We run our own assembly and test benches for small electronics, and we repair the machines on them ourselves. I need a six-axis collaborative arm with a built-in camera that can work next to our people without a fence. It should find parts by sight, and an operator should be able to lead it by hand and teach points at its end. We'd build about 1,000 a year. It's a mid-priced machine: cost matters, but a stopped bench hurts more.

It has to carry 3 kg at 600 mm, measured from the shoulder axis to the last wrist axis, with the load's centre up to 100 mm off the tool face. Keep the arm under 13 kg so that one person can move it. I want at least 140°/s at base and shoulder, 200°/s at the elbow and 300°/s at the wrist, with ±0.05 mm repeatability. The base and the last wrist joint need at least 300° of travel each way. It runs on 48 V and should average about 200 W. Dust and splashes are normal, so IP54, and no cables along the outside for sleeves to catch. Design to ISO 10218-1. If power fails, it mustn't sag, and we must be able to free a trapped person with the motors dead.

Our grippers fit ISO 9409-1-50-4-M6, are up to 75 mm in diameter, and plug into an eight-pin M8 socket with 24 V at 1.5 A. The benches have four M6 holes on a 112 mm circle and two opposite 4 mm dowels on the same circle, each 9° clockwise of a hole seen from above; the foot must stay within a 150 mm circle. Our technicians should be able to change a joint's electronics with hand tools while the arm stays on its bench.

**Design reasoning**

**What the arm must hold**

1. **Load cases.** The tool face lies farthest out when the last two wrist offsets, 100 and 108 mm, point outward together: 285 + 215 + √(100² + 108²) = 647 mm from the shoulder axis. There 3 kg gives 29.4 N × 0.647 m = 19 Nm, and the arm's own links add about 28 Nm by estimate. With the load 100 mm off the face, I estimate 49 Nm at the shoulder, 23 at the elbow, 8.4 at the first wrist joint and 6.8 at the second.

**Chain and joint sizes**

2. **Offset links.** The axes lie 285, 215 and 100 mm apart, which makes the 600 mm. A forked elbow would keep both links in one plane, but they'd meet early when folding. I put the forearm 103 mm beside the upper arm, so it passes alongside and lies 4 mm from the base axis. The wrist then steps back out.

3. **Two joint sizes, three of each.** Small joints throughout fail at the shoulder: their gear is rated at 14 Nm on average, against 49. Large joints throughout add about 1.1 kg at each of three wrist joints, which takes 11.8 kg to about 15.

**Torque without backlash**

4. **Strain-wave gears.** One arcminute of play in a planetary gear moves the tool 0.19 mm at 647 mm, nearly four times the tolerance. Cup-type sets of size 20 (120:1) and size 14 (100:1) avoid that and leave the centre open.

5. **Frameless motors.** At 70% gear efficiency, less seal drag:

| | Large | Small |
|---|---|---|
| Motor × ratio × 0.7 | 0.8 × 120 × 0.7 = 67.2 Nm | 0.2 × 100 × 0.7 = 14 Nm |
| After the seals | 64.6 Nm | 12.5 Nm |
| Joint rating, steady / peak | 60 / 100 Nm; elbow 30 / 65 | 10 / 28 Nm |
| Gear limit, average / peak | 64 / 113 Nm | 14 / 36 Nm |

   The elbow runs faster, so its rating is lower.

6. **One crossed-roller bearing per output.** The base bearing takes the shoulder's 100 Nm peak as tilt: 2 × 100 / 0.068 m = 2.9 kN, against 8.7 kN static capacity. A second bearing would only lengthen the joint.

7. **Output by friction.** In a large joint eight M5 screws, class 12.9, clamp flexspline and output flange together between steel rings: 8 × 10 kN × 0.15 × 0.012 m = 144 Nm, above the gear's peak. Two slip-fit pins catch an overload.

8. **Encoders on motor and output.** The output ring resolves 20 bits, or 0.004 mm at 647 mm, so the controller sees the gear's wind-up.

9. **Spring-applied brakes.** They hold 1.0 × 120 = 120 Nm and 0.4 × 100 = 40 Nm without power. Opened at 24 V and then held at 12 V, all six take 9 W instead of 36. They only hold; the motors make the stop.

**Wires through turning joints**

10. **A drive board in each joint.** With drives in the control box, 45 motor wires would have to twist through the base joint, besides encoder and brake leads. With local drives there are nine wires as far as the elbow and at most seven beyond. Slip rings would spare the twist, but would put wearing contacts in the camera's data line.

11. **Central tubes.** Bores of 14 and 9 mm pass the wires and their flat plugs, one at a time. Rubber bushes grip both ends of each run. Half a turn of lay, out and back, gives the slack for a full turn.

**Closed seams that open for repair**

12. **Spigots with radial screws.** Axial flange bolts would need a wider collar or access from inside. Here a spigot enters a thin lip, and sixteen M3 screws (eight M2.5 at the wrist) draw the lip down. Twisted by 100 Nm, each M3 carries 100 / 0.036 / 16 = 174 N; where the upper arm's seams are bent by it, the worst one carries twice that. A rubber band covers the screws.

13. **Sealing.** Each of the nine seams has an O-ring and each output an X-ring. Lip seals keep gear grease off brake and encoders. Foam gaskets close the caps and the base cover. Without one there, water that gets under the foot could get in; the ring is squeezed from 1 to 0.7 mm, or 30%, and all five screws through the cover seal under their heads.

**Links, hand and camera**

14. **Cast links.** The upper arm's waist is 68.4 mm across with a 3.5 mm wall. At 100 Nm it sees about 9 MPa, so strength doesn't settle the wall. A bonded composite tube would still need two machined metal ends.

15. **Camera beside the tool.** Its lens is 73 mm from the tool axis and looks the same way. In front of the tool face the pod stays 44.5 mm from that axis, which clears a 75 mm gripper. Eight LEDs light the view. Teaching buttons sit in the pod, and the button that frees the arm is in the end module. The lens stands 60.5 mm ahead of the tool face and focuses from 100 mm, so the arm must look from at least 160 mm away.

**Making 1,000 a year**

- **A356 gravity die castings, T6:** base, housings, upper arm, elbow bend, forearm, camera base. Permanent dies suit this volume; pressure-die tooling is hard to recover on it. Cast seats carry 1.5 mm of stock, and the end faces of housings and links 3 mm. Output bearing seat and gear pilot are bored in one set-up.
- **Turned 6061:** output flanges, ring nuts, front and brake plates, end module, tool flange.
- **Turned steel:** 42CrMo4 motor shafts, C45 clamp rings, stainless cable tubes. Seal tracks are ground, and the tubes' are hard-chromed too.
- **Moulded:** PC-ABS caps, camera shell and bezel; acetal seam rings; nitrile bands.
- **Cut from sheet:** base cover, cable bracket and strap, encoder plates, camera carrier, pressure rings, gaskets, camera window.
- **Turned polycarbonate:** light ring and lens hood.
- **Etched and reflowed FR4:** six drive boards, end board, LED board.
- **Bought:** gears, bearings, motors, brakes, encoders, seals, connectors, camera module, screws.

**Assembly and service**

1. Bond the stator into its housing. Mesh the gear on the bench in full view, then slide it in as one set.
2. Fit brake plate, output, brake, encoders and board; run the joint in.
3. Build up from the base, drawing finished leads through before each seam closes.
4. Fit end module, tool flange and camera.
5. Grip the leads, plug them in from above, fit the caps and calibrate.

For a board change, take off the cap, part the plugs and the camera's coupler, free the two bushes and undo three board screws; the tube's leads then draw out through the board's centre hole. For a joint change, unplug its leads, peel the bands and undo the radial screws.

**Check against the brief**

- 600 mm reach: met, 600 mm.
- 3 kg, 100 mm off the face: holding it is met by estimate, with 49 of 60 Nm, 23 of 30, 8.4 of 10 and 6.8 of 10; moving it at full speed, and the motors' heat in their closed housings, are to be tested.
- Under 13 kg: 11.8 kg by the model, 9% under, but with the weights of bought parts estimated; the first arm is to be weighed.
- Speeds: to be tested. The design speeds are 160, 225 and 360°/s, at 3,200, 4,500 and 6,000 motor rpm.
- ±0.05 mm: to be tested.
- 300° travel each way: met, 360°.
- 48 V: met. 200 W average: to be tested.
- IP54: to be tested.
- ISO 10218-1: missed until the room for fingers is set, as told below; the rest of it, finding parts by sight and leading by hand: to be tested. The joints have no torque sensors, so hand guiding relies on motor currents and encoders.
- No outside cables: met along the arm; the supply lead and the gripper's own lead remain.
- Holding without power: met once the brakes are shut, 120 and 40 Nm against 49 and 8.4; the sag while they close is to be tested. If the power fails in mid-move, the motors may have nothing left to make the stop with: how long the 48 V supply holds up, or what the brakes can stop, must be worked out before release.
- Freeing a person: to be tested. The mains may have failed, so the control box's key connects a 48 V, 2.3 Ah battery to the brakes' rail and the boards' electronics. By their fuses these take at most 48 × (1.5 + 2) = 168 W, or 28 Wh in ten minutes, of the battery's 110. The box must check it at each start, which isn't in the model yet. With all six brakes open the arm could sink onto the person, so the key picks one joint, and only that brake opens while the free button is held. The key's sender, which names the joint to the boards, hangs on the electronics' rail behind its fuse, so the battery feeds it too. A helper at the tool bears the arm's weight: stretched out, 49 / 0.647 = 76 N.
- Tool face: met, four M6 on a 50 mm circle. Bench holes: met, four of 7 mm for the M6 screws and two of 4 mm, 9° clockwise of them, on 112 mm. Foot: met, 128 mm across the lugs.
- 75 mm gripper: met, 44.5 mm of radius free.
- Gripper supply: socket met; the end board's heat at 1.5 A is to be tested.
- Board change on the bench: met.
- Price: not costed.

**Weak spots**

- No joint has a mechanical stop. Only the electronics prevent over-twisted wires, and keep the hand off the arm in tight folds. An error in the controller could crush the fingers of whoever leads it, so the second processor on each drive board also gets the other joints' angles, watches these limits too and stops the arm. The room to leave for fingers is to be worked out.
- Stators are bonded, so a burnt winding costs a housing. You'd have to tell me whether spare housings with their stators in will do; if not, the stator needs a seat that unscrews.
- The output screws' holes leave 1.25 mm (large) and 0.75 mm (small) to the flange's bore. Those webs are clamped between steel rings.
- The wires' twisting life needs a long test.

The model below doesn't have the room for fingers yet. Until it's set, the stop after a power failure is worked out, and both the freeing of a person and the second processors' watch have been tested, I'd let no arm work beside people, so all four hold up release.

design.py (build123d, millimetres) builds the pieces and their assembly, and ends with product, the parts list, where each made piece names the folder of its shop programs. Its other words: bodies: what moves as one, the first standing still; joins: how the copies of a body hold; joints: a tree, each at 0 in the pose drawn; couples: gears, screws, belts and cables; cables: drawn only; order: each copy with the way it comes from, and how far; show: about six seconds of the product at work; stands: false if it is held, hung or bolted down; mounted: what a wall, door or bench holds; yearly: how many are made in a year; spec: the ratings, loads, sizes and flows of such a product; drives: what moves each axis; tools: tool points with their payload. Part 1 of 4:

FILE: design.py
import math
from functools import cache

from build123d import *


# ---------------------------------------------------------------- the chain
BASE_HEIGHT = 53          # foot to the J1 seam
UPPER_ARM = 285           # J2 to J3
FOREARM = 215             # J3 to J4
BEND_DROP = 45            # J3 seam to the forearm's axis
BEND_REACH = 46           # J3 axis to the forearm's seam
HAND = 56                 # J6 seam to the tool face
TURN_1, TURN_2, TURN_3, TURN_4, TURN_5, TURN_6 = 131.5, 66, 66.5, -32, -124.5, 154.5
FULL_TRAVEL, ELBOW_TRAVEL = 360, 155
PAYLOAD_KG, MASS_GRAMS = 3, 11800

# ---------------------------------------------------------------- fits and screws
LEAD_IN = 0.5             # chamfer at bores, spigots and shaft ends
EDGE = 0.3                # chamfer at thin rims
PILOT_PLAY = 0.02         # off the radius of a spigot
FINE_PLAY = 0.005         # off the radius of a spigot that centres the gear
SEAM_PLAY = 0.03          # off the radius of a seam's spigot; the radial screws draw the thin lip down on it
BOND_GAP = 0.02           # off the radius of a bonded seat
RACE_GRIP = 0.005         # onto the radius of a shaft under a bearing, and of the bore in which a bearing floats
PIN_GRIP = 0.01           # off the hole of a pressed m6 pin; onto the radius of a pressed tube
RUBBER_GRIP, SEAL_GRIP = 0.1, 0.5     # radial squeeze of a bush, and of a lead's seal
WIRE_GRIP = 0.85          # a bush's holes, in diameters of their wires
CAST_STOCK, END_STOCK = 1.5, 3      # on cast seats, and on end faces, whose stock holds their draft
PITCH = {2: 0.4, 2.5: 0.45, 3: 0.5, 4: 0.7, 5: 0.8, 6: 1}
CLEARANCE = {2: 2.4, 2.5: 2.9, 3: 3.4, 4: 4.5, 5: 5.5, 6: 6.6}
CAP_HEAD = {2: (3.8, 1.5), 2.5: (4.5, 2), 3: (5.5, 2.5), 4: (7, 3), 5: (8.5, 4)}      # ISO 4762: head, key
SUNK_HEAD = {2.5: 4.7, 3: 5.5}                                           # ISO 14581
SHANK, SHANK_PLAY = {2.5: 3, 3: 4}, 0.3      # shoulder screws hold the mouldings and the base cover: the shoulder takes the clamp, not the plastic or the foam
TAP_RUN_OUT = 3           # pitches drilled past a thread
NUT_PITCH, RELIEF, SPANNER_HOLE, SPANNER_ANGLES = 0.75, 1.2, (1.5, 1.8), range(0, 360, 60)      # the output bearing's ring nuts

# ---------------------------------------------------------------- common to all joints
RING_WIDTH = 2.2          # bright ring beside each seam
SEAM_GAP = 0.2            # band to housing
BAND_LIP, BAND_LEAN, BAND_SQUEEZE = 0.85, 1.4, 0.5      # the band's lip: so thick, leans out so far at 45 degrees, and folds so far against the housing
BAND_STRETCH = 0.012      # a band is moulded this much under its seat
O_CORD, O_GROOVE, O_CORNER = 1, (1.4, 0.8), 1.4      # static O-rings: cord, groove's width and depth, chamfer that holds one in a seam
X_CORD, X_GROOVE, X_GLAND = 1.78, 2, 1.55            # the output's X-ring: cord, groove's width, and depth to the nut's bore
LIP_SQUEEZE, SEAL_STOP, TRACK_STOCK = 0.3, 0.8, 0.03      # shaft seals: the lip's squeeze, their shoulder, and what is ground off the tube under one
PRESSURE_RING, GEAR_PIN, GEAR_PIN_ANGLES = 2, (3, 10), (0, 180)              # steel ring under the output screws, and the flexspline's dowels
KEY_ANGLE, KEY_FIT = 45, 0.1
KEY_PLAY, HEAD_SINK = 0.05, 0.15
GEAR_PIN_HOLE = GEAR_PIN[0] + KEY_PLAY                                       # in flexspline and output flange: the clamp ring's nose alone centres them
PLATE_ANGLES, BOARD_ANGLES = (25, 116, 198, 303), (34, 180, 293)
BRAKE_ANGLES, WAVE_ANGLES, SET_ANGLE = (40, 160, 280), (0, 90, 180, 270), 210
MOTOR_LEAD_ANGLE, BRAKE_LEAD_ANGLE = 90, 270
SMALL_SCREW, GEAR_SCREW, WAVE_SCREW, WAVE_SCREW_LENGTH, SET_SCREW = 2.5, 3, 2, 8, (2, 3)
CREASE, CREASE_SLOPE, BLEND_WRAP, BLEND_FIT = 0.4, 40, 85, 0.001             # the blend meets the barrel within BLEND_FIT
CHANNEL_TAIL, WAY_ROUND = 10, 3.5                                            # cable way from port to cap
SPRING_ROOM, STATOR_STOP, PILOT_LENGTH, TUBE_GRIP = 1, 0.7, 1.5, 5
RING_HUB, RING_WALL, RING_DISC, RING_GAP, TRACK, AIR_GAP = 3.4, 2.7, 0.8, 0.4, 3.2, 0.5      # encoder rings
READ_HEAD, HEAD_SCREW, BRIDGE, BRIDGE_WIDTH, HEADER = 1, (2, 4), 3, 7, (3, 5.5, 3.4)      # read head, and the plate that bridges it
PILLAR_FLATS, PILLAR_STUD, PILLAR_TAP, SPACER, BOARD = 4, 3.5, 7, 3, 1.6      # a stud ends inside the thinner brake plate
GASKET, GASKET_FITTED, GASKET_WIDTH = 2, 1.4, 3                              # closed-cell foam, squeezed 30%
THIN_GASKET, THIN_GASKET_FITTED = 1, 0.7                                     # the same, at the base cover, the forearm and the camera shell
NOTCH_R, NOTCH_FLOOR, NOTCH_WALL = 2.9, 1.6, 1.4
CAP_DRAFT, SKIRT_DRAFT, BEAD_INSET, BEAD_HEIGHT = 2, 0.6, 1.5, 0.6
BOARD_HOLE, BOARD_NOTCH, PLUG_GRIP, PLUG_NOSE = 2.7, 3.2, 2, 3
COUPLER, COUPLER_AT = (4, 8), (9, 0, 5)                                      # the camera cable's, in a clip on each board
WIRE_GAP, ROW_SHIFT, ROW_HALF, BUSH_LIP, BUSH_FOOT = 0.25, 1, 2, 0.6, 1.4    # the bushes that grip each run at both ends
LAY, LAY_STEPS = 180, 6                                                      # the slack of a run: its wires wind so far round in the tube, and back
TUBE_PLUG_R, TUBE_PLUG_ANGLES, PORT_PLUG_BACK = 14, (152, 208), 12           # where the plugs' wires leave
WIRE_BEND, MOTOR_LEAD, THIN_LEAD = 3, 1.2, 0.8                               # least radius in diameters; diameters
POLES, SLOTS, BRAKE_GAP = 10, 12, 0.2


class Connector:
    """A latched plug and its socket."""

    def __init__(self, family, poles):
        self.series, self.pitch, self.thick, ends, self.length, self.amps = family
        self.family, self.poles, self.span = family, poles, (poles - 1) * self.pitch
        self.wide, self.mated = self.span + ends, self.length + PLUG_GRIP

    def pole(self, k):
        return k * self.pitch - self.span / 2


# series, pitch, thickness, width beyond the end poles, length, amperes a pole
POWER, DATA, SIGNAL = ("Pico-Lock", 2, 2, 6, 7, 5), ("Pico-Lock", 1.5, 2, 5.3, 6, 3), ("Pico-Clasp", 1, 3.1, 3, 4.8, 2)
CONNECTORS = {"Large bus": Connector(POWER, 6), "Large motor": Connector(POWER, 10), "Small bus": Connector(POWER, 4), "Small motor": Connector(POWER, 6),
              "Link": Connector(DATA, 4), "Brake": Connector(DATA, 5), "Hand": Connector(SIGNAL, 6), "Gripper": Connector(SIGNAL, 8),
              "Serial": Connector(SIGNAL, 5), "Light": Connector(SIGNAL, 4), "Strip": Connector(SIGNAL, 7), "Button": Connector(SIGNAL, 2)}


class Lead:
    """One wire of the harness, and the plug that it ends in."""

    def __init__(self, d, colour, plug):
        self.d, self.colour, self.plug = d, colour, plug


class Row:
    """Wires side by side, as an oval bush holds them."""

    def __init__(self, *wires):
        self.wires, self.width = wires, sum(wire.d + WIRE_GAP for wire in wires)
        self.centres = self.width - ROW_HALF      # of the bush's round ends
        self.y = {wire: sum(other.d + WIRE_GAP for other in wires[:k]) + (wire.d + WIRE_GAP - self.width) / 2 for k, wire in enumerate(wires)}


CAN, RAILS, USB = Lead(1.6, "blue", "Link"), Lead(1.6, "orange", "Link"), Lead(2, "grey", None)
PLUS, MINUS = ([Lead(1.4, colour, "bus") for _ in range(3)] for colour in ("red", "black"))
HAND_ROW = Row(CAN, RAILS, MINUS[0])


class Size:
    """One size of joint. Its z runs from the seam toward the cap, its x toward the port."""

    def __init__(self, **sizes):
        self.__dict__.update(sizes)
        self.rim = self.band + SEAM_GAP                      # the housing begins
        self.lip = self.bore - 0.3                           # the mating lip runs inside the housing's rim
        self.hollow = self.spigot - 2.5                      # cored bore behind a lip
        self.seam_angles, self.gear_angles, self.output_angles = ([(k + 0.5) * 360 / count for k in range(count)] for count in (self.seams, self.gears, self.outputs))
        self.seam_z = self.band / 2                          # screws and key lie under the band
        self.key_floor = self.seam_z - self.key[0] / 2 - EDGE
        self.sleeve, self.roller_seat = self.roller[0] / 2, self.roller[1] / 2
        self.inner_thread, self.outer_thread = self.sleeve - 0.5, self.bore + 0.5
        self.chamber = self.roller_seat - self.land - 0.5    # the shoulder behind the output bearing
        self.nut_z = self.lip_end + 0.5
        self.roller_z = self.nut_z + self.nut
        self.roller_end = self.roller_z + self.roller[2]
        self.sleeve_end = self.roller_end + self.nut
        self.nut_bore, self.nut_step = self.sleeve + self.land + EDGE, self.roller_z - 0.6
        self.x_root, self.x_z = self.nut_bore - X_GLAND, (self.nut_z + self.nut_step) / 2      # the X-ring's groove
        self.gear_z = self.sleeve_end + 0.5 + GEAR_SCREW     # face of the rigid ring
        self.boss_z = self.gear_z - self.cup                 # face of the flexspline's boss
        self.clamp_z = self.boss_z + self.boss_width
        self.clamp_end = self.clamp_z + self.clamp
        self.output_seat = self.output_screw[0] - RING_WIDTH
        self.heads_z = self.output_seat - PRESSURE_RING      # under the heads of the output screws
        self.mouth_z = self.heads_z - self.output_screw[0]
        self.gear_pin_z = self.output_seat + 0.4
        self.web_z = self.gear_z + self.rigid_width
        self.web_back = self.web_z + self.web
        self.plate_z = self.web_z + self.pilot_length
        self.plate_nose = self.web_z + 0.5
        self.plate_groove = self.plate_z + 1.1
        self.shaft_seal_z = self.plate_nose + SEAL_STOP
        self.front_bearing_z = self.shaft_seal_z + self.shaft_seal[2] + 0.2
        self.collar_z = self.front_bearing_z + self.front_bearing[2]
        self.stack_z = self.web_back + 1 + self.end_turns
        self.stack_end = self.stack_z + self.stack
        self.deck = self.stack_end + self.end_turns + 2      # seat of the brake plate
        self.brake_z = self.deck + self.brake_plate
        self.spring_z = self.brake_z - 1.5 - SPRING_ROOM
        self.rear_bearing_z = self.spring_z - self.rear_bearing[2]
        self.brake_end = self.brake_z + self.brake
        self.wave_z = self.gear_z - EDGE
        self.shaft_z = self.wave_z + 3
        self.tube_seal_z = self.wave_z - WAVE_SCREW - EDGE - self.tube_seal[2]      # clear of the generator's screws
        self.encoder_z = self.brake_end + RING_GAP
        self.shaft_end = self.encoder_z + RING_HUB
        self.output_ring_z = self.shaft_end + RING_GAP
        self.head_z = self.output_ring_z + RING_HUB + RING_GAP
        self.bridge_z = self.head_z + READ_HEAD
        self.bridge_angles = (self.bridge_angle, self.bridge_angle + 180)
        self.head_circle = self.tube_bearing[1] / 2 + 5
        self.tube_bore, self.tube_seat = self.tube - 1, self.tube - 0.25
        self.tube_z, self.tube_end = self.clamp_end - TUBE_GRIP, self.bridge_z + BRIDGE + EDGE
        self.board_z = self.bridge_z + BRIDGE + 2
        self.board_top = self.board_z + BOARD
        self.channel_floor = self.stator + 2.4
        self.riser_x = self.bore - 4.2                       # where the cables climb from the port
        self.bus, self.motor = CONNECTORS[self.name + " bus"], CONNECTORS[self.name + " motor"]
        self.wires = (*PLUS[:self.leads], *MINUS[:self.leads], USB, CAN, RAILS)
        self.row = Row(*self.wires)
        self.rim_plug = self.board_r - BOARD_NOTCH - 1.4     # backs of the motor's and the brake's plug


# The gears are cup sets of sizes 20 and 14 at their catalogue sizes; the output bearings are RA6008 and RAU5005 crossed rollers.
LARGE = Size(
    name="Large", skin=42, seam=41.8, port=41.5, cowl=1.1, band=5.6,
    cap_top=59.5, cap_slope=4.5, cap_r=41.1, cap_round=3.2, cap_wall=1.8, step=39.5, step_slope=20.5,
    skirt=31, skirt_slope=24, skirt_r=45.1, skirt_wall=1.3, cap_circle=37, cap_seats=(56.5, 52.5), cap_angles=(45, 147, 215, 315),
    bore=39.5, spigot=36, lip_end=8, screw=3, seams=16, seam_screw=8, key=(3, 8),
    roller=(60, 76, 8), roller_kn=(5.7, 8.7), roller_edge=0.3, land=2, nut=4,
    gear=20, ratio=120, gear_nm=(64, 113), pitch=25.5, cup=21.5, boss=16, boss_width=3, clamp=7,
    rigid=35, rigid_width=7.5, pilot=27, pilot_length=3, gears=16, gear_circle=31, gear_screw=14, web=8,
    outputs=8, output_circle=12, output_screw=(5, 16), pin_circle=13.5, preload=150,
    shaft_seal=(25, 32, 3), tube_seal=(16, 26, 4), x_ring=60.05, seam_o_ring=70, plate_o_ring=52,
    stator=34, stator_bore=20.5, stack=17, end_turns=4, rotor_seat=13.5, collar=14.3, motor_nm=0.8, motor_amps=15,
    front_bearing=(25, 37, 7), rear_bearing=(25, 37, 7), tube_bearing=(15, 21, 4),
    shaft_bore=8.5, tube=8, wave_circle=10.5, brake_seat=12.3, brake_flats=22.6, encoder_seat=11,
    brake_plate=5, brake=12, brake_r=28, brake_circle=25.3, brake_screw=18, brake_nm=1, brake_watts=7.2,
    encoder=19.5, bridge_angle=160, header_at=(19, 3), board_r=37.5, board_bore=6.5, board_circle=33, lead_circle=30.2,
    leads=3, bundle=3, channel=18)
SMALL = Size(
    name="Small", skin=32.7, seam=32.6, port=32.3, cowl=0.7, band=5,
    cap_top=42.5, cap_slope=4, cap_r=31.7, cap_round=2.6, cap_wall=1.6, step=25.7, step_slope=23,
    skirt=18.7, skirt_slope=28, skirt_r=35.2, skirt_wall=1.2, cap_circle=27.5, cap_seats=(39, 36), cap_angles=(53, 130, 247, 335),
    bore=30.5, spigot=27.2, lip_end=7, screw=2.5, seams=8, seam_screw=8, key=(2.5, 6),
    roller=(50, 61, 5), roller_kn=(2.4, 3.5), roller_edge=0.1, land=1.5, nut=3.5,
    gear=14, ratio=100, gear_nm=(14, 36), pitch=18, cup=17.5, boss=11.5, boss_width=2.4, clamp=6,
    rigid=25, rigid_width=6, pilot=19, pilot_length=2, gears=8, gear_circle=22, gear_screw=12, web=6,
    outputs=6, output_circle=8.5, output_screw=(4, 14), pin_circle=9.25, preload=50,
    shaft_seal=(20, 25, 3), tube_seal=(11, 21, 4), x_ring=50.52, seam_o_ring=52.5, plate_o_ring=36,
    stator=25, stator_bore=15, stack=13, end_turns=3, rotor_seat=11, collar=11.8, motor_nm=0.2, motor_amps=7,
    front_bearing=(20, 27, 4), rear_bearing=(17, 26, 5), tube_bearing=(10, 15, 4),
    shaft_bore=6, tube=5.5, wave_circle=8, brake_seat=8.3, brake_flats=15, encoder_seat=7.3,
    brake_plate=4, brake=9, brake_r=20.5, brake_circle=18, brake_screw=14, brake_nm=0.4, brake_watts=4.8,
    encoder=15.5, bridge_angle=144, header_at=(13.5, 0), board_r=29, board_bore=5, board_circle=24.5, lead_circle=22,
    leads=2, bundle=2.3, channel=16)


class Tee:
    """A housing: its port's axis lies `cross` behind the seam, and the port's seam `reach` from the joint's axis."""

    def __init__(self, size, cross, reach, crown):
        self.size, self.cross, self.reach, self.crown = size, cross, reach, crown
        self.port = Location(Plane((reach, 0, cross), x_dir=(0, 0, 1), z_dir=(1, 0, 0)))
        self.cap_pillars = [cross + seat - size.brake_z for seat in size.cap_seats]


SHOULDER, ELBOW, WRIST = Tee(LARGE, 54, 53, 49.5), Tee(LARGE, 58, 48, 49.5), Tee(SMALL, 52, 48, 38)

# ---------------------------------------------------------------- base
FOOT, FOOT_R, FOOT_DRAFT = 7.5, 52, 3
LUG_R, LUG_WIDTH, LUG_FLARE, LUG_ROUND, LUG_BLEND = 64, 20, 30, 4, 24
BASE_R, BASE_BLEND, BASE_HOLLOW = 43.8, 6, 37.5
BOLT_CIRCLE, BOLT_ANGLES, BOLT_HOLE = 56, (45, 135, 225, 315), 7
DOWEL_ANGLES, DOWEL_HOLE = (216, 36), 4
COVER_R, COVER, COVER_RECESS, COVER_CIRCLE, COVER_ANGLES = 44.5, 1.5, 5.3, 40.5, (0, 120, 240)
COVER_TOP, COVER_SHOULDER = COVER_RECESS - THIN_GASKET_FITTED, COVER + THIN_GASKET_FITTED      # the gasket lies between cover and recess
INLET_Z, INLET_ANGLE, INLET_FACE, INLET_THREAD, INLET_SPOT = 27, 90, 41, 16, 22
INLET_BACK, BRACKET_BACK, BRACKET_WIDTH, BRACKET_FOOT, BRACKET_HOLES = 9, 21, 22, 15, (6, 10)     # the bracket that grips the socket's wires
CLAMP_SHEET = 1.5                                                                                 # of that bracket and the hand's strap

# ---------------------------------------------------------------- links
ARM_LENGTH = UPPER_ARM - SHOULDER.reach - ELBOW.reach
ARM_WAIST, ARM_BOW, ARM_WALL = 34.2, 4, 3.5
FOREARM_LENGTH = FOREARM - BEND_REACH - WRIST.reach
FOREARM_ROOT, FOREARM_WAIST, FOREARM_WALL = 32.5, 25.7, 3.2
SPIGOT_WALL = 6.5
LINK_FLANGE, LINK_BORE, LINK_PILOT, LINK_PILOT_LENGTH, LINK_SEAM = 8, 12, 27, 3, THIN_GASKET_FITTED
LINK_CIRCLE, LINK_ANGLES, LINK_SCREW, LINK_SEAT, LINK_DOWEL = 17, range(30, 360, 60), 4, 20.8, 22.5
BEND_WALL, BEND_HEEL, BEND_FULL, BEND_CHEEK = 4, (-38, 0, -74), 2.5, 6      # its back is drawn toward the heel

# ---------------------------------------------------------------- hand; ISO 9409-1-50-4-M6 tool face
FLANGE_R, FLANGE, TOOL_CIRCLE, TOOL_THREAD, TOOL_PIN, RECESS_R, RECESS = 31.5, 8, 25, 6, 6, 15.75, 6
TOOL_ANGLES, PIN_ANGLES = (45, 135, 225, 315), (0, 90)
FLANGE_CIRCLE, FLANGE_ANGLES, FLANGE_SEAT, FLANGE_COUNTERBORE = 24, (65, 180, 295), 3.5, 6.3
FLANGE_PILOT, FLANGE_DOWEL_ANGLE, DOWEL = 18, 260, (3, 8)
LIGHT_RING, LIGHT_BORE, STRIP_SEAT, STRIP, STRIP_LEAD_ANGLE = 4, 29.6, 27.6, 3, 155
RING_PLAY, HAND_RECESS, STRIP_LEAD_R, STRIP_LEAD_HOLE, STRIP_LEAD_D = 0.1, 5, 13.5, 7, 1.2
HAND_WEB, END_BOARD_R, END_BOARD_CIRCLE, END_BOARD_ANGLES = 10, 24.4, 21.5, (90, 210, 330)
STRAP_ANGLES, STRAP_WIDTH, STRAP_RIM, STRAP_PILLAR = END_BOARD_ANGLES[::2], 6, 2.5, (14, 10)      # the strap that grips the last run; its pillars' length and stud
NECK_SLEEVE, NECK_GRIP, POD_LEAD_D, NECK_USB_Y, NECK_LEAD_Y = 25, 5, 1.8, 1.2, -1.5               # the sleeve that grips the camera's cable and the pod's lead
BUTTON_ANGLE, BUTTON_Z, BUTTON_THREAD, BUTTON_SPOT, BUTTON_FACE = 58, -27, 8, 12, 31
NECK_SCREWS, NECK_SEAT, NECK_CABLE, NECK_HOLE, NECK_DOWEL = (-27, -11), 25.2, -19, 7.5, -36
TOOL_SOCKET_THREAD, TOOL_SOCKET_SPOT, TOOL_SOCKET_FACE, PANEL_PITCH = 8, 11, 31.7, 0.5

# ---------------------------------------------------------------- camera; z from the tool face forward, x outward
LENS_X, POD_FRONT, BEZEL_Z, POD_SEAM, POD_WIDEST = 73, 62, 55.6, -8, -15
POD_CROWN, POD_FLANK = 3.6, 4.2        # radii of top and sides, in half-widths
# z, bottom, top, half-width, corner
POD_NOSE = (POD_FRONT, 47.5, 98.7, 32, 13)
POD_NECK = (BEZEL_Z, 47.2, 99, 32.3, 13.2)
POD_WAIST = (POD_SEAM, 44.2, 102.4, 33.7, 15.5)
POD_TAIL = [(POD_WIDEST, 44, 102.6, 33.9, 15.7), (-26, 44.4, 101.4, 32.9, 15.7), (-37, 45, 99, 31, 15.5),
            (-47, 46.7, 94.6, 27.3, 14.5), (-55, 49.7, 88.6, 22, 12.5), (-60, 53.5, 82.6, 16, 10), (-62, 58, 77.5, 11, 7)]
POD_ROOM = [(-22, 44.4, 101.8, 33.3, 15.7), (-36, 45.3, 98.8, 30.9, 15.5), (-47, 47.3, 93.8, 26.6, 14.5), (-56, 51, 86.5, 20, 11.5)]
POD_WALL, TAIL_WALL, PANEL, PANEL_X, PANEL_Z = 1.8, 4, 1.2, (63, 89), -16
SCOOP, SCOOP_TAB = (52.5, 26.7), 2.5
SCOOP_NOSE, SCOOP_MOUTH, SCOOP_END = (8.3, 2.8), (8.1, 2.8), (7, 5.5)      # radius of the scoop, and of its edges
POD_POSTS = [(91, 19.5), (91, -19.5), (53.5, 13.5), (53.5, -13.5)]
POD_SCREWS = [(54, 24), (54, -24)]
SENSOR_AT, SENSOR_R = (84.4, 24.2), 3.5
NECK_WIDTH, NECK_FOOT, NECK_END = 11.5, 17, -51
BEZEL_FRAME, BEZEL_LEDGE, BEZEL_BOSS, BEZEL_SEAT, WINDOW = 2.6, 0.8, 3.9, 2.7, 1.5
BEZEL_CORE = (92.2, 25)
TEACH_AT, TEACH_PITCH, TEACH_LEAN, TEACH_WALL, TEACH_TAIL = (76, 30.9, -24), 13.2, 11, 3.2, (68, 0, -60.9)      # teaching buttons in the far panel and the tail
LENS_RING, SENSOR_RING, RING_SEAT = (12.5, 1.5), (7, 1.5), (1.2, 1.9)      # O-rings, squeezed 20% in a seat so deep and wide
HOOD_R, HOOD_RECESS, LENS_R, LED_CIRCLE, LED_COUNT, LED_SIDE = 11.6, 8.8, 6.4, 16.6, 8, 4.4      # the LEDs stand square to the board
CARRIER, POST_LENGTH, POST_STUD, CAMERA_SIDE, CAMERA_LENGTH, CAMERA_HOLES, CARRIER_BORE = 2, 60, 6, 29, 42, 22, 9
LED_BOARD_Z = POD_SEAM + CARRIER + POST_LENGTH
LED_BOARD_TOP = LED_BOARD_Z + BOARD
BEZEL_SHOULDER = POD_FRONT - BEZEL_SEAT - LED_BOARD_Z
SHELL_START, SHELL_END = POD_SEAM + THIN_GASKET_FITTED, BEZEL_Z - THIN_GASKET_FITTED

UP, DOWN = (Align.CENTER, Align.CENTER, Align.MIN), (Align.CENTER, Align.CENTER, Align.MAX)
FLIP = Rot(180, 0, 0)


# ================================================================ sketches and places
def tan(degrees):
    return math.tan(math.radians(degrees))


def polar(radius, degrees):
    return radius * math.cos(math.radians(degrees)), radius * math.sin(math.radians(degrees))


def chamfered(corners):
    """Corners (r, z) or (r, z, chamfer) as plain points."""
    points = []
    for k, (r, z, *chamfer) in enumerate(corners):
        for other in (corners[k - 1], corners[(k + 1) % len(corners)]) if chamfer else ():
            share = chamfer[0] / math.dist((r, z), other[:2])
            points.append((r + (other[0] - r) * share, z + (other[1] - z) * share))
        points += [] if chamfer else [(r, z)]
    return points


def half_section(*corners):
    points = chamfered(corners)
    area = sum(a[0] * b[1] - a[1] * b[0] for a, b in zip(points, points[1:] + points[:1]))
    with BuildSketch(Plane.XZ) as sketch:
        Polygon(*(points if area > 0 else points[::-1]), align=None)
    return sketch.sketch


def ring_section(inner, outer, start, end):
    return half_section((inner, start), (outer, start), (outer, end), (inner, end))


def axial(radius, angles, z, turn=Location()):
    return [Rot(0, 0, angle) * Pos(radius, 0, z) * turn for angle in angles]


def radial(radius, angles, z):
    return axial(radius, angles, z, Rot(0, 90, 0))


def slanted(height, slope):
    """A plane that rises toward the port."""
    return Plane((0, 0, height), x_dir=(1, 0, tan(slope)), z_dir=(-tan(slope), 0, 1))


def drill(places, diameter, depth):
    with Locations(*places):
        Cylinder(diameter / 2, depth, align=DOWN, mode=Mode.SUBTRACT)


def cored(places, diameter, depth):
    """A moulded hole, with a degree of draft."""
    with Locations(*places):
        Cone(diameter / 2, diameter / 2 + depth * tan(1), depth, align=DOWN, mode=Mode.SUBTRACT)


def tap(places, thread, depth):
    drill(places, thread, depth)
    drill(places, thread - PITCH[thread], depth + TAP_RUN_OUT * PITCH[thread])


def oval(row, margin=0):
    """The hole for the bush of a row of wires, or so much more."""
    with BuildSketch() as sketch:
        SlotCenterToCenter(row.centres, 2 * (ROW_HALF + margin), rotation=90)
    return sketch.sketch


def hexagon(flats):
    with BuildSketch() as sketch:
        RegularPolygon(flats / 2, 6, major_radius=False, rotation=30)
    return sketch.sketch


# ================================================================ the seam between two modules
def lip_corners(size, root):
    """The lip that takes an output flange, from its outer shoulder over to its inner one."""
    return [(root, -RING_WIDTH), (size.lip, -RING_WIDTH), (size.lip, size.lip_end, EDGE),
            (size.spigot, size.lip_end, LEAD_IN), (size.spigot, -RING_WIDTH), (size.hollow - 1, -RING_WIDTH)]


def cut_lip(size, place):
    """Lip, key slot with its lead-in, and countersunk holes, machined on a blank."""
    far, root, slot = size.lip_end + 2 * END_STOCK, size.skin + 3, size.key[0] + KEY_FIT
    corners, mouth = lip_corners(size, root), (slot + 2 * LEAD_IN) / math.sqrt(2)
    with BuildPart() as waste:
        revolve(half_section(*corners, (corners[-1][0], far), (root, far)), Axis.Z)
        with Locations(*axial((size.lip + size.spigot) / 2, [KEY_ANGLE], size.key_floor)):
            Box(size.lip - size.spigot + 2, slot, size.lip_end, align=UP)
            with Locations((0, 0, size.lip_end - size.key_floor)):
                Box(size.lip - size.spigot + 2, mouth, mouth, rotation=(45, 0, 0))
        head, hole = SUNK_HEAD[size.screw] / 2, size.screw / 2 + 0.1
        with Locations(*radial(size.lip - HEAD_SINK, size.seam_angles, size.seam_z)):
            with Locations((0, 0, hole - head)):
                Cone(hole, head + 1, head + 1 - hole, align=UP)
            Cylinder(hole, size.lip - size.spigot + 1, align=DOWN)
    add(place * waste.part, mode=Mode.SUBTRACT)


def cut_spigot(size, place):
    """The end of a tube, machined to enter a lip as an output flange does."""
    far, root, floor = -RING_WIDTH - 2 * END_STOCK, size.skin + 3, size.lip_end + 0.3
    spigot = size.spigot - SEAM_PLAY
    with BuildPart() as waste:
        revolve(half_section((root, far), (root, size.rim), (size.bore, size.rim), (size.bore, floor), (spigot, floor),
                             (spigot, -RING_WIDTH, O_CORNER), (0, -RING_WIDTH), (0, far)), Axis.Z)
    add(place * waste.part, mode=Mode.SUBTRACT)
    drill([place * at for at in radial(size.spigot, size.seam_angles, size.seam_z)], size.screw, SPIGOT_WALL + 1)
    drill([place * at for at in radial(size.spigot, [KEY_ANGLE], size.seam_z)], size.key[0] - PIN_GRIP, key_depth(size))


def key_depth(size):
    return size.key[1] - (size.lip - size.spigot) + 0.2


def seam_ring_corners(size):
    return [(size.seam, 0), (size.seam, -RING_WIDTH), (size.lip + 0.1, -RING_WIDTH, EDGE), (size.lip + 0.1, 0)]


def seam_ring(size):
    with BuildPart() as ring:
        revolve(half_section(*seam_ring_corners(size)), Axis.Z)
    return ring.part


def fitted_band_corners(size):
    """The band's section on its seat, out from the seat and up from the seam; its lip stands free."""
    width, tip, side = size.skin - size.lip, size.rim + BAND_SQUEEZE, BAND_LIP / math.sqrt(2)
    root = tip - BAND_LEAN - side
    return chamfered([(0, 0), (width, 0), (width, root), (side, root, EDGE), (BAND_LEAN + side, tip - side), (BAND_LEAN, tip), (0, tip - BAND_LEAN)])


def seam_band(size):
    """As moulded: the whole ring is smaller, and its section fuller, by what it stretches."""
    seat, swell = size.lip / (1 + BAND_STRETCH), math.sqrt(1 + BAND_STRETCH)
    with BuildPart() as band:
        revolve(half_section(*((seat + out * swell, up * swell) for out, up in fitted_band_corners(size))), Axis.Z)
    return band.part


# ================================================================ housings and caps
def rim_plane(tee):
    size = tee.size
    return slanted(tee.cross + size.step - size.cap_wall - GASKET_FITTED, size.step_slope)


def blend_rail(tee, share, count=72):
    """One rail of the blend that flows from the port's rim (0) into the barrel (1)."""
    size, points = tee.size, []
    below = tee.cross - size.rim - 0.8
    for k in range(count):
        up, side = polar(1, 45 + k * 360 / count)
        wrap = BLEND_WRAP * side
        start = Vector(tee.reach - RING_WIDTH + CAST_STOCK, size.port * side, size.port * up)
        end = Vector(*polar(size.skin, wrap), up * ((tee.crown + below) / 2 + up * (tee.crown - below) / 2))
        knee = Vector((size.skin ** 2 - start.Y * end.Y) / end.X, start.Y, start.Z)
        points.append(start * (1 - share) ** 2 + knee * 2 * share * (1 - share) + end * share ** 2 + Vector(0, 0, tee.cross))
    return Wire([Edge.make_spline(points, periodic=True, parameters=list(range(count + 1)))])


@cache
def housing_blank(tee):
    """The outside as cast: barrel, blend, port and the cowl that ends in a slanted crease."""
    size, length = tee.size, 2.3 * tee.cross
    blend = Shell.make_loft([blend_rail(tee, k / 6) for k in range(7)]).face()
    mouth, saddle = (Wire([edge]) for edge in blend.edges().filter_by(lambda e: e.is_closed).sort_by(SortBy.LENGTH))
    barrel = Rot(0, 0, 150) * Solid.make_cylinder(size.skin, length)
    wall = barrel.faces().filter_by(GeomType.CYLINDER)[0].make_holes([saddle])
    with BuildPart() as cowl:
        with Locations(Pos(CREASE - size.cowl, 0, 0) * Rot(0, 0, 20)):
            Cylinder(size.skin + CREASE, length - 1, align=UP)
        split(bisect_by=slanted(tee.cross, CREASE_SLOPE))
    with BuildPart() as blank:
        add(Solid(Shell([wall, blend, Face(mouth), *barrel.faces().filter_by(GeomType.PLANE)])).fix().fuse(cowl.part, tol=BLEND_FIT))
        with Locations(tee.port * Pos(0, 0, -RING_WIDTH)):
            Cylinder(size.lip + CAST_STOCK, RING_WIDTH + size.lip_end + END_STOCK, align=UP)
        split(bisect_by=rim_plane(tee).offset(END_STOCK), keep=Keep.BOTTOM)
        split(bisect_by=Plane.XY.offset(size.rim - END_STOCK))
    return blank.part


@cache
def port_room(tee):
    size = tee.size
    beyond = size.lip_end + END_STOCK
    with BuildPart() as room:
        with BuildSketch(Plane(tee.port).offset(beyond)):
            Circle(size.hollow)
        extrude(amount=-(beyond + tee.reach - 0.74 * size.skin))
        Cylinder(size.skin + 0.5, 2 * tee.cross, align=UP, mode=Mode.SUBTRACT)
    return room.part


def channel_span(tee):
    """The cable way's ends, from the port's axis toward the cap."""
    return -CHANNEL_TAIL, tee.size.hollow - 0.7


def gear_end_corners(size):
    """From the ring nut's relief inward: the output bearing's seat, and the pilot of rigid ring and front plate, all bored in one set-up."""
    roller, pilot = size.roller_seat + RACE_GRIP, size.pilot + FINE_PLAY
    return [(roller, size.roller_z, size.roller_edge), (roller, size.roller_end), (size.chamber, size.roller_end, EDGE), (size.chamber, size.web_z),
            (pilot, size.web_z, LEAD_IN), (pilot, size.web_back)]


def housing(tee):
    size, top = tee.size, 2.3 * tee.cross
    neck, thread, relief = size.stator - STATOR_STOP, size.outer_thread, size.roller_z - RELIEF
    start, end = channel_span(tee)
    with BuildPart() as part:
        add(housing_blank(tee))
        add(port_room(tee), mode=Mode.SUBTRACT)
        revolve(half_section((0, 0), (size.skin + 2, 0), (size.skin + 2, size.rim), (thread, size.rim, 0.1), (thread, relief), (thread + 0.1, relief),
                             (thread + 0.1, size.roller_z), *gear_end_corners(size), (neck, size.web_back), (neck, size.stack_z),
                             (size.stator, size.stack_z), (size.stator, size.deck, LEAD_IN), (size.bore, size.deck), (size.bore, top), (0, top)),
                Axis.Z, mode=Mode.SUBTRACT)
        split(bisect_by=rim_plane(tee), keep=Keep.BOTTOM)
        cut_lip(size, tee.port)
        with BuildSketch(Plane(tee.port)):
            with Locations(((start + end) / 2, 0)):
                SlotOverall(end - start, size.channel)
        extrude(amount=size.channel_floor - tee.reach, mode=Mode.SUBTRACT)
        drill(axial(size.gear_circle, size.gear_angles, size.web_z, FLIP), GEAR_SCREW, size.web)
        tap(axial(size.cap_circle, PLATE_ANGLES, size.deck), SMALL_SCREW, 7)
    return part.part


def cap_cone(size, radius, at, draft, top):
    """A drafted drum that has this radius at height `at`, cut off by the plane `top`."""
    low, high = -10, size.cap_top + 10
    with BuildPart() as drum:
        with Locations(Pos(0, 0, low) * Rot(0, 0, 100)):
            Cone(radius + (at - low) * tan(draft), radius - (high - at) * tan(draft), high - low, align=UP)
        split(bisect_by=top, keep=Keep.BOTTOM)
    return drum.part


def cap_screw_places(size):
    """Undersides of the four screw seats; those by the port lie higher."""
    return [at for angle in size.cap_angles for at in axial(size.cap_circle, [angle], size.cap_seats[90 < angle < 270])]


def notch(place, radius, taper):
    with BuildPart() as part:
        with BuildSketch(place):
            SlotCenterPoint((4, 0), (0, 0), 2 * radius)
        extrude(amount=9, taper=-taper)
    return part.part


@cache
def cap_room(size):
    wall = size.cap_wall
    with BuildPart() as room:
        add(cap_cone(size, size.cap_r - wall, size.cap_top, CAP_DRAFT, slanted(size.cap_top - wall, size.cap_slope)))
        fillet(room.faces().sort_by(Axis.Z)[-1].edges(), size.cap_round - wall)
        for place in cap_screw_places(size):
            add(notch(place, NOTCH_R + NOTCH_WALL, CAP_DRAFT), mode=Mode.SUBTRACT)
        add(cap_cone(size, size.skirt_r - size.skirt_wall, size.skirt, SKIRT_DRAFT, slanted(size.step - wall, size.step_slope)))
    return room.part


@cache
def cap_outside(size):
    """Crown, screw notches, skirt, and the fine bead between crown and skirt; z = 0 is the port's axis."""
    with BuildPart() as skirt:
        add(cap_cone(size, size.skirt_r, size.skirt, SKIRT_DRAFT, slanted(size.step - BEAD_HEIGHT, size.step_slope)))
        fillet(skirt.faces().sort_by(Axis.Z)[-1].edges(), 0.9)
    with BuildPart() as bead:
        add(cap_cone(size, size.skirt_r - BEAD_INSET, size.skirt, SKIRT_DRAFT, slanted(size.step, size.step_slope)))
        fillet(bead.faces().sort_by(Axis.Z)[-1].edges(), EDGE)
    with BuildPart() as outside:
        add(cap_cone(size, size.cap_r, size.cap_top, CAP_DRAFT, slanted(size.cap_top, size.cap_slope)))
        fillet(outside.faces().sort_by(Axis.Z)[-1].edges(), size.cap_round)
        for place in cap_screw_places(size):
            add(notch(place * Pos(0, 0, NOTCH_FLOOR), NOTCH_R, CAP_DRAFT), mode=Mode.SUBTRACT)
        add([skirt.part, bead.part])
        drill([at * Pos(0, 0, NOTCH_FLOOR) for at in cap_screw_places(size)], SHANK[SMALL_SCREW] + SHANK_PLAY, NOTCH_FLOOR)
    return outside.part


def cap(size):
    with BuildPart() as part:
        add(cap_outside(size))
        add(cap_room(size), mode=Mode.SUBTRACT)
        split(bisect_by=slanted(size.skirt, size.skirt_slope))
    return part.part


def gasket_radii(size):
    """Inner and outer half-axes, along and across the slanted rim."""
    stretch, inner = math.hypot(1, tan(size.step_slope)), size.bore - 0.1
    return (inner * stretch, inner), (inner * stretch + GASKET_WIDTH, inner + GASKET_WIDTH + 0.1)


def gasket(size):
    inner, outer = gasket_radii(size)
    with BuildPart() as part:
        with BuildSketch():
            Ellipse(*outer)
            Ellipse(*inner, mode=Mode.SUBTRACT)
        extrude(amount=GASKET)
    return part.part


# ================================================================ base
@cache
def base_blank():
    size, top = LARGE, BASE_HEIGHT - RING_WIDTH + CAST_STOCK
    with BuildPart() as blank:
        with BuildSketch(Plane.XY.offset(-CAST_STOCK)) as foot:
            tip, root = LUG_WIDTH / 2, LUG_WIDTH / 2 + 25 * tan(LUG_FLARE)
            with PolarLocations(LUG_R, len(BOLT_ANGLES), BOLT_ANGLES[0]):
                Polygon((-24, -root), (1, -tip), (1, tip), (-24, root), align=None)
            Circle(LUG_R, mode=Mode.INTERSECT)
            Circle(FOOT_R)
            fillet(foot.vertices().filter_by(lambda v: abs(math.hypot(v.X, v.Y) - LUG_R) < 0.01), LUG_ROUND)
            fillet(foot.vertices().filter_by(lambda v: abs(math.hypot(v.X, v.Y) - FOOT_R) < 0.01), LUG_BLEND)
        extrude(amount=FOOT + CAST_STOCK, taper=FOOT_DRAFT)
        fillet(blank.faces().sort_by(Axis.Z)[-1].edges(), 1)
        revolve(half_section((0, FOOT), (BASE_R, FOOT), (size.seam, top), (size.lip + CAST_STOCK + 0.4, top),
                             (size.lip + CAST_STOCK, BASE_HEIGHT + size.lip_end + CAST_STOCK), (0, BASE_HEIGHT + size.lip_end + CAST_STOCK)), Axis.Z)
        fillet(blank.edges().filter_by(GeomType.CIRCLE).filter_by(lambda e: abs(e.radius - BASE_R) < 0.01), BASE_BLEND)
    return blank.part


def base_room_corners():
    top = BASE_HEIGHT + LARGE.lip_end + CAST_STOCK
    return [(0, -CAST_STOCK), (BASE_HOLLOW, -CAST_STOCK), (LARGE.hollow - 0.8, top), (0, top)]


INLET = radial(INLET_FACE, [INLET_ANGLE], INLET_Z)[0]
BASE_SEAM = Pos(0, 0, BASE_HEIGHT)
BRACKET, BRACKET_DROP = INLET * Pos(0, 0, -BRACKET_BACK) * FLIP, INLET_Z - COVER_TOP      # its z runs inward, its x down to the cover
BRACKET_SCREWS = [Pos(BRACKET_DROP, side * BRACKET_HOLES[0], BRACKET_HOLES[1]) * Rot(0, 90, 0) for side in (-1, 1)]
COVER_PLACE = Pos(0, 0, COVER_TOP - COVER)


def make_base():
    with BuildPart() as base:
        add(base_blank())
        revolve(half_section(*base_room_corners()), Axis.Z, mode=Mode.SUBTRACT)
        split(bisect_by=Plane.XY)
        cut_lip(LARGE, BASE_SEAM)
        Cylinder(COVER_R + 0.3, COVER_RECESS, align=UP, mode=Mode.SUBTRACT)
        tap(axial(COVER_CIRCLE, COVER_ANGLES, COVER_RECESS, FLIP), 3, 6)
        drill(axial(BOLT_CIRCLE, BOLT_ANGLES, FOOT), BOLT_HOLE, FOOT)
        drill(axial(BOLT_CIRCLE, DOWEL_ANGLES, FOOT), DOWEL_HOLE, FOOT)
        drill([INLET * FLIP], INLET_SPOT, 6)
        drill([INLET], INLET_THREAD, 10)
    return base.part


def make_base_cover():
    with BuildPart() as cover:
        Cylinder(COVER_R, COVER, align=UP)
        drill(axial(COVER_CIRCLE, COVER_ANGLES, COVER), SHANK[3] + SHANK_PLAY, COVER)
        drill([COVER_PLACE.inverse() * BRACKET * at * FLIP for at in BRACKET_SCREWS], CLEARANCE[3], COVER)
    return cover.part

def make_base_gasket():
    with BuildPart() as part:
        revolve(ring_section(BASE_HOLLOW - 0.5, COVER_R, 0, THIN_GASKET), Axis.Z)
        drill(axial(COVER_CIRCLE, COVER_ANGLES, THIN_GASKET), SHANK[3] + SHANK_PLAY, THIN_GASKET)
    return part.part


def bracket_outline(length):
    """The cable bracket's upright, with the hole for its bush."""
    with BuildSketch() as outline:
        Circle(BRACKET_WIDTH / 2)
        Rectangle(length, BRACKET_WIDTH, align=(Align.MIN, Align.CENTER))
        Circle(LARGE.board_bore, mode=Mode.SUBTRACT)
    return outline.sketch


def make_cable_bracket():
    """It stands on the base cover, and keeps J1's twist from the socket's contacts."""
    bend, inside = BRACKET_DROP - 2 * CLAMP_SHEET, BRACKET_DROP - CLAMP_SHEET
    with BuildPart() as bracket:
        extrude(bracket_outline(bend), amount=CLAMP_SHEET)
        with BuildSketch(Plane.XZ):
            with BuildLine():
                RadiusArc((bend, 0), (BRACKET_DROP, 2 * CLAMP_SHEET), -2 * CLAMP_SHEET)
                Polyline((BRACKET_DROP, 2 * CLAMP_SHEET), (BRACKET_DROP, BRACKET_FOOT), (inside, BRACKET_FOOT), (inside, 2 * CLAMP_SHEET))
                RadiusArc((inside, 2 * CLAMP_SHEET), (bend, CLAMP_SHEET), CLAMP_SHEET)
                Line((bend, CLAMP_SHEET), (bend, 0))
            make_face()
        extrude(amount=BRACKET_WIDTH / 2, both=True)
        drill(BRACKET_SCREWS, 3, CLAMP_SHEET)
    return bracket.part


# ================================================================ upper arm, elbow bend, forearm
def disc(radius, z, x=0):
    with BuildSketch(Plane.XY.offset(z)) as sketch:
        with Locations(Pos(x, 0) * Rot(0, 0, 35)):
            Circle(radius)
    return sketch.sketch


def arm_sections(wall, start, end, count=9):
    """The upper arm's waist, which leans away from the base."""
    sections = []
    for k in range(count):
        share = k / (count - 1)
        waist = 0.6 * math.sin(math.pi * share) + 0.4 * math.sin(math.pi * share) ** 2
        sections.append(disc(LARGE.port - wall - (LARGE.port - ARM_WAIST) * waist, start + (end - start) * share, ARM_BOW * waist))
    return sections


def spigot_stock(size):
    start, root = -RING_WIDTH - END_STOCK, size.band - CAST_STOCK
    return half_section((0, start), (size.spigot + CAST_STOCK, start), (size.port - 0.4, root), (0, root))


ARM_END = Pos(0, 0, ARM_LENGTH) * FLIP


@cache
def upper_arm_blank():
    start = LARGE.band - CAST_STOCK
    with BuildPart() as blank:
        loft(arm_sections(0, start, ARM_LENGTH - start))
        for end in (Location(), ARM_END):
            add(end * Solid.revolve(spigot_stock(LARGE).face(), 360, Axis.Z))
    return blank.part


@cache
def upper_arm_room():
    mouth, start = LARGE.spigot - SPIGOT_WALL, LARGE.lip_end + 3
    with BuildPart() as room:
        loft(arm_sections(ARM_WALL, LARGE.band - CAST_STOCK, ARM_LENGTH - LARGE.band + CAST_STOCK))
        revolve(half_section((0, start), (mouth, start), (mouth + 16, start + 14), (mouth + 16, ARM_LENGTH - start - 14),
                             (mouth, ARM_LENGTH - start), (0, ARM_LENGTH - start)), Axis.Z, mode=Mode.INTERSECT)
        for end in (Location(), ARM_END):
            with Locations(end * Pos(0, 0, start)):
                Cylinder(mouth, start + RING_WIDTH + END_STOCK, align=DOWN)
    return room.part


def make_upper_arm():
    with BuildPart() as arm:
        add(upper_arm_blank())
        add(upper_arm_room(), mode=Mode.SUBTRACT)
        cut_spigot(LARGE, Location())
        cut_spigot(LARGE, ARM_END)
    return arm.part


BEND_END = Location(Plane((BEND_REACH, 0, -BEND_DROP), x_dir=(0, 0, 1), z_dir=(1, 0, 0)))
BEND_SHARES = [math.sin(math.radians(angle)) ** 2 for angle in (0, 11, 19, 27, 36, 45, 54, 63, 71, 79, 90)]


def bend_section(share, wall=0):
    """The bend's oval, from the J3 seam (0) round to the forearm (1)."""
    along, across = polar(1, 90 * share)
    start, end = CAST_STOCK - RING_WIDTH, BEND_REACH + CAST_STOCK
    inner = Vector(end - (end - LARGE.seam) * along, 0, start - (BEND_DROP - FOREARM_ROOT + start) * across)
    first, heel, last = (1 - share) ** 2, 2 * BEND_FULL * share * (1 - share), share ** 2
    outer = (Vector(-LARGE.seam, 0, start) * first + Vector(BEND_HEEL) * heel + Vector(end, 0, -BEND_DROP - FOREARM_ROOT) * last) / (first + heel + last)
    width = FOREARM_ROOT + (LARGE.seam - FOREARM_ROOT + BEND_CHEEK * math.sin(math.pi * share)) * (1 - share)
    way = (inner - outer).normalized()
    with BuildSketch(Plane((inner + outer) / 2, x_dir=way, z_dir=way.cross(Vector(0, 1, 0)))) as sketch:
        Ellipse((inner - outer).length / 2 - wall + 0.001, width - wall)
    return sketch.sketch


@cache
def bend_blank():
    with BuildPart() as blank:
        loft([bend_section(share) for share in BEND_SHARES])
        with Locations((0, 0, CAST_STOCK - RING_WIDTH)):
            Cylinder(LARGE.lip + CAST_STOCK, RING_WIDTH + LARGE.lip_end + END_STOCK - CAST_STOCK, align=UP)
        with Locations(BEND_END * Pos(0, 0, CAST_STOCK)):
            Cone(FOREARM_ROOT - 0.5, LINK_PILOT + CAST_STOCK, LINK_PILOT_LENGTH + END_STOCK - CAST_STOCK, align=UP)
    return blank.part


@cache
def bend_room():
    start = -RING_WIDTH - 3
    with BuildPart() as room:
        loft([bend_section(share, BEND_WALL) for share in BEND_SHARES])
        split(bisect_by=Plane.YZ.offset(BEND_REACH - LINK_FLANGE), keep=Keep.BOTTOM)
        split(bisect_by=Plane.XY.offset(start), keep=Keep.BOTTOM)
        with Locations((0, 0, start)):
            Cylinder(LARGE.hollow, LARGE.lip_end + END_STOCK - start, align=UP)
        with Locations(BEND_END * Pos(0, 0, -LINK_FLANGE)):
            Cylinder(LINK_BORE, LINK_FLANGE + LINK_PILOT_LENGTH + END_STOCK, align=UP)
    return room.part


def make_elbow_bend():
    face, root = LINK_PILOT_LENGTH, FOREARM_ROOT + 2
    with BuildPart() as waste:
        revolve(half_section((root, 0), (LINK_PILOT - PILOT_PLAY, 0), (LINK_PILOT - PILOT_PLAY, face, LEAD_IN), (0, face), (0, face + 2 * END_STOCK), (root, face + 2 * END_STOCK)), Axis.Z)
    with BuildPart() as bend:
        add(bend_blank())
        add(bend_room(), mode=Mode.SUBTRACT)
        cut_lip(LARGE, Location())
        add(BEND_END * waste.part, mode=Mode.SUBTRACT)
        drill([BEND_END * at for at in axial(LINK_CIRCLE, LINK_ANGLES, face)], LINK_SCREW, face + LINK_FLANGE)
        drill([BEND_END * at for at in axial(LINK_DOWEL, [180], face)], DOWEL[0] - PIN_GRIP, DOWEL[1] / 2)
    return bend.part


FOREARM_END = Pos(0, 0, FOREARM_LENGTH) * Rot(0, 180, 0)
LINK_SCREW_Z = LINK_PILOT_LENGTH + 6


def forearm_section(wall, start, end):
    """Half the forearm's outline: a waist between the bend and the wrist."""
    first, last = -CAST_STOCK, FOREARM_LENGTH - SMALL.band + CAST_STOCK
    points = []
    for k in range(9):
        z = start + (end - start) * k / 8
        share = (z - first) / (last - first)
        waist = 0.5 * math.sin(math.pi * share) + 0.5 * math.sin(math.pi * share) ** 2
        full = FOREARM_ROOT + (SMALL.port - FOREARM_ROOT) * share
        points.append((full - (full - FOREARM_WAIST) * waist - wall, z))
    with BuildSketch(Plane.XZ.rotated((0, 0, 35))) as sketch:
        with BuildLine():
            Spline(*points)
            Polyline(points[-1], (0, end), (0, start), points[0])
        make_face()
    return sketch.sketch


@cache
def forearm_blank():
    with BuildPart() as blank:
        revolve(forearm_section(0, -CAST_STOCK, FOREARM_LENGTH - SMALL.band + CAST_STOCK), Axis.Z)
        with Locations((0, 0, -CAST_STOCK)):
            Cone(FOREARM_ROOT - 1, FOREARM_ROOT - 0.3, END_STOCK - CAST_STOCK, align=DOWN)
        add(FOREARM_END * Solid.revolve(spigot_stock(SMALL).face(), 360, Axis.Z))
    return blank.part


@cache
def forearm_room():
    mouth, start, end = SMALL.spigot - SPIGOT_WALL + 0.3, LINK_SCREW_Z + 1, FOREARM_LENGTH - SMALL.lip_end - 3
    with BuildPart() as room:
        revolve(forearm_section(FOREARM_WALL, start, end), Axis.Z)
        revolve(half_section((0, start), (LINK_SEAT + 3, start), (LINK_SEAT + 13, start + 10), (mouth + 14, end - 12), (mouth, end), (0, end)), Axis.Z, mode=Mode.INTERSECT)
        with Locations((0, 0, start)):
            Cylinder(LINK_BORE, start + END_STOCK, align=DOWN)
        with Locations((0, 0, end)):
            Cylinder(mouth, FOREARM_LENGTH - end + RING_WIDTH + END_STOCK, align=UP)
    return room.part


def make_forearm():
    """It is screwed down on the face of the bend's pilot; its rim stands off for the gasket."""
    floor, root = LINK_PILOT_LENGTH, FOREARM_ROOT + 2
    with BuildPart() as arm:
        add(forearm_blank())
        add(forearm_room(), mode=Mode.SUBTRACT)
        revolve(half_section((0, floor), (LINK_PILOT, floor), (LINK_PILOT, LINK_SEAM, LEAD_IN), (FOREARM_ROOT - EDGE, LINK_SEAM),
                             (root, root - FOREARM_ROOT + LINK_SEAM + EDGE), (root, -2 * END_STOCK), (0, -2 * END_STOCK)), Axis.Z, mode=Mode.SUBTRACT)
        revolve(ring_section(0, LINK_SEAT, LINK_SCREW_Z, LINK_SCREW_Z + 2), Axis.Z, mode=Mode.SUBTRACT)
        cut_spigot(SMALL, FOREARM_END)
        drill(axial(LINK_CIRCLE, LINK_ANGLES, LINK_SCREW_Z), CLEARANCE[LINK_SCREW], LINK_SCREW_Z)
        drill(axial(LINK_DOWEL, [180], floor, FLIP), DOWEL[0] + KEY_PLAY, DOWEL[1] / 2)
    return arm.part


def make_forearm_gasket():
    with BuildPart() as part:
        revolve(ring_section(LINK_PILOT + 0.1, FOREARM_ROOT - EDGE, 0, THIN_GASKET), Axis.Z)
    return part.part


# ================================================================ end module and tool flange
TOOL = Pos(0, 0, -HAND) * FLIP                      # the tool face, seen from the J6 seam
HAND_FRONT = FLANGE - HAND                          # the end module's front face
HAND_WEB_Z = HAND_FRONT + HAND_WEB
BUTTON = radial(BUTTON_FACE, [BUTTON_ANGLE], BUTTON_Z)[0]
TOOL_SOCKETS = [radial(TOOL_SOCKET_FACE, [180], z)[0] for z in NECK_SCREWS]
STRIP_LEAD = axial(STRIP_LEAD_R, [STRIP_LEAD_ANGLE], HAND_FRONT + HAND_RECESS)[0]
NECK_HEADS = [radial(NECK_SEAT, [0], z)[0] * FLIP for z in NECK_SCREWS]


def end_module_outside():
    return [(STRIP_SEAT, HAND_FRONT, EDGE), (STRIP_SEAT, HAND_FRONT + STRIP), (LIGHT_BORE - 0.05, HAND_FRONT + STRIP, EDGE),
            (LIGHT_BORE - 0.05, HAND_FRONT + LIGHT_RING), (SMALL.skin, HAND_FRONT + LIGHT_RING), (SMALL.skin, -RING_WIDTH, EDGE)]


def end_module_inside():
    """A closed web keeps out what comes through the tool flange's holes."""
    floor = HAND_FRONT + HAND_RECESS
    return [(SMALL.hollow, -RING_WIDTH), (SMALL.hollow, HAND_WEB_Z), (0, HAND_WEB_Z), (0, floor), (FLANGE_PILOT, floor), (FLANGE_PILOT, HAND_FRONT, EDGE)]


def make_end_module():
    top = SMALL.lip_end + 1
    with BuildPart() as module:
        revolve(half_section(*end_module_outside(), (SMALL.lip + 1, -RING_WIDTH), (SMALL.lip + 1, top), (SMALL.hollow, top), *end_module_inside()), Axis.Z)
        cut_lip(SMALL, Location())
        tap(axial(FLANGE_CIRCLE, FLANGE_ANGLES, HAND_FRONT, FLIP), 3, 6.5)
        drill(axial(FLANGE_CIRCLE, [-FLANGE_DOWEL_ANGLE], HAND_FRONT, FLIP), DOWEL[0] - PIN_GRIP, DOWEL[1] / 2)
        tap(axial(END_BOARD_CIRCLE, END_BOARD_ANGLES, HAND_WEB_Z), SMALL_SCREW, 6.5)
        with Locations(*axial(STRIP_SEAT - 4, [STRIP_LEAD_ANGLE], HAND_FRONT)):      # way for the light strip's lead
            Box(16, STRIP, STRIP, align=UP, mode=Mode.SUBTRACT)
        drill([STRIP_LEAD * FLIP], STRIP_LEAD_HOLE, HAND_WEB - HAND_RECESS)
        drill([BUTTON * FLIP], BUTTON_SPOT, 3)
        drill([BUTTON], BUTTON_THREAD, 9)
        drill([at * FLIP for at in TOOL_SOCKETS], TOOL_SOCKET_SPOT, 3)
        drill(TOOL_SOCKETS, TOOL_SOCKET_THREAD, 9)
        drill([at * FLIP for at in NECK_HEADS], NECK_HOLE, 2)
        drill(NECK_HEADS, CLEARANCE[4], 9)
        drill(radial(SMALL.skin, [0], NECK_CABLE), NECK_HOLE, 10)
        drill(radial(SMALL.skin, [0], NECK_DOWEL), DOWEL[0] - PIN_GRIP, DOWEL[1] / 2)
    return module.part


def tool_flange_corners():
    return [(0, -RECESS), (RECESS_R, -RECESS), (RECESS_R, 0, 0.8), (FLANGE_R, 0, LEAD_IN), (FLANGE_R, -FLANGE, EDGE),
            (FLANGE_PILOT - PILOT_PLAY, -FLANGE), (FLANGE_PILOT - PILOT_PLAY, -FLANGE - 1.3, EDGE), (0, -FLANGE - 1.3)]


def tool_face_mouths():
    """The holes whose edges are chamfered."""
    return [(axial(TOOL_CIRCLE, TOOL_ANGLES, 0), TOOL_THREAD), (axial(TOOL_CIRCLE, PIN_ANGLES, 0), TOOL_PIN), (axial(FLANGE_CIRCLE, FLANGE_ANGLES, 0), FLANGE_COUNTERBORE)]


def make_tool_flange():  # ISO 9409-1-50-4-M6
    with BuildPart() as flange:
        revolve(half_section(*tool_flange_corners()), Axis.Z)
        drill(axial(TOOL_CIRCLE, TOOL_ANGLES, 0), TOOL_THREAD, FLANGE)
        drill(axial(TOOL_CIRCLE, PIN_ANGLES, 0), TOOL_PIN, FLANGE)
        drill(axial(FLANGE_CIRCLE, FLANGE_ANGLES, 0), FLANGE_COUNTERBORE, FLANGE_SEAT)
        for places, diameter in tool_face_mouths():
            with Locations(*places):
                Cone(diameter / 2 - EDGE, diameter / 2 + EDGE, 2 * EDGE, align=DOWN, mode=Mode.SUBTRACT)
        drill(axial(FLANGE_CIRCLE, FLANGE_ANGLES, 0), CLEARANCE[3], FLANGE)
        drill(axial(FLANGE_CIRCLE, [FLANGE_DOWEL_ANGLE], -FLANGE, FLIP), DOWEL[0] + KEY_PLAY, DOWEL[1] / 2 + 0.5)
    return flange.part


def light_ring_corners():
    length = LIGHT_RING - RING_PLAY
    return [(SMALL.skin, length, LEAD_IN), (SMALL.skin, 0), (LIGHT_BORE + 0.05, 0), (LIGHT_BORE + 0.05, length)]


def make_light_ring():
    with BuildPart() as ring:
        revolve(half_section(*light_ring_corners()), Axis.Z)
    return ring.part


# ================================================================ camera pod
def fillet_circle(first, second, radius):
    """The circle that rounds the corner between two others; circles are (x, y, r), and a hollow one has r below 0."""
    a, b, span = first[2] - radius, second[2] - radius, math.dist(first[:2], second[:2])
    along = (a * a - b * b + span * span) / (2 * span)
    across = math.copysign(math.sqrt(a * a - along * along), a * b)
    x, y = (second[0] - first[0]) / span, (second[1] - first[1]) / span
    return first[0] + along * x - across * y, first[1] + along * y + across * x, radius
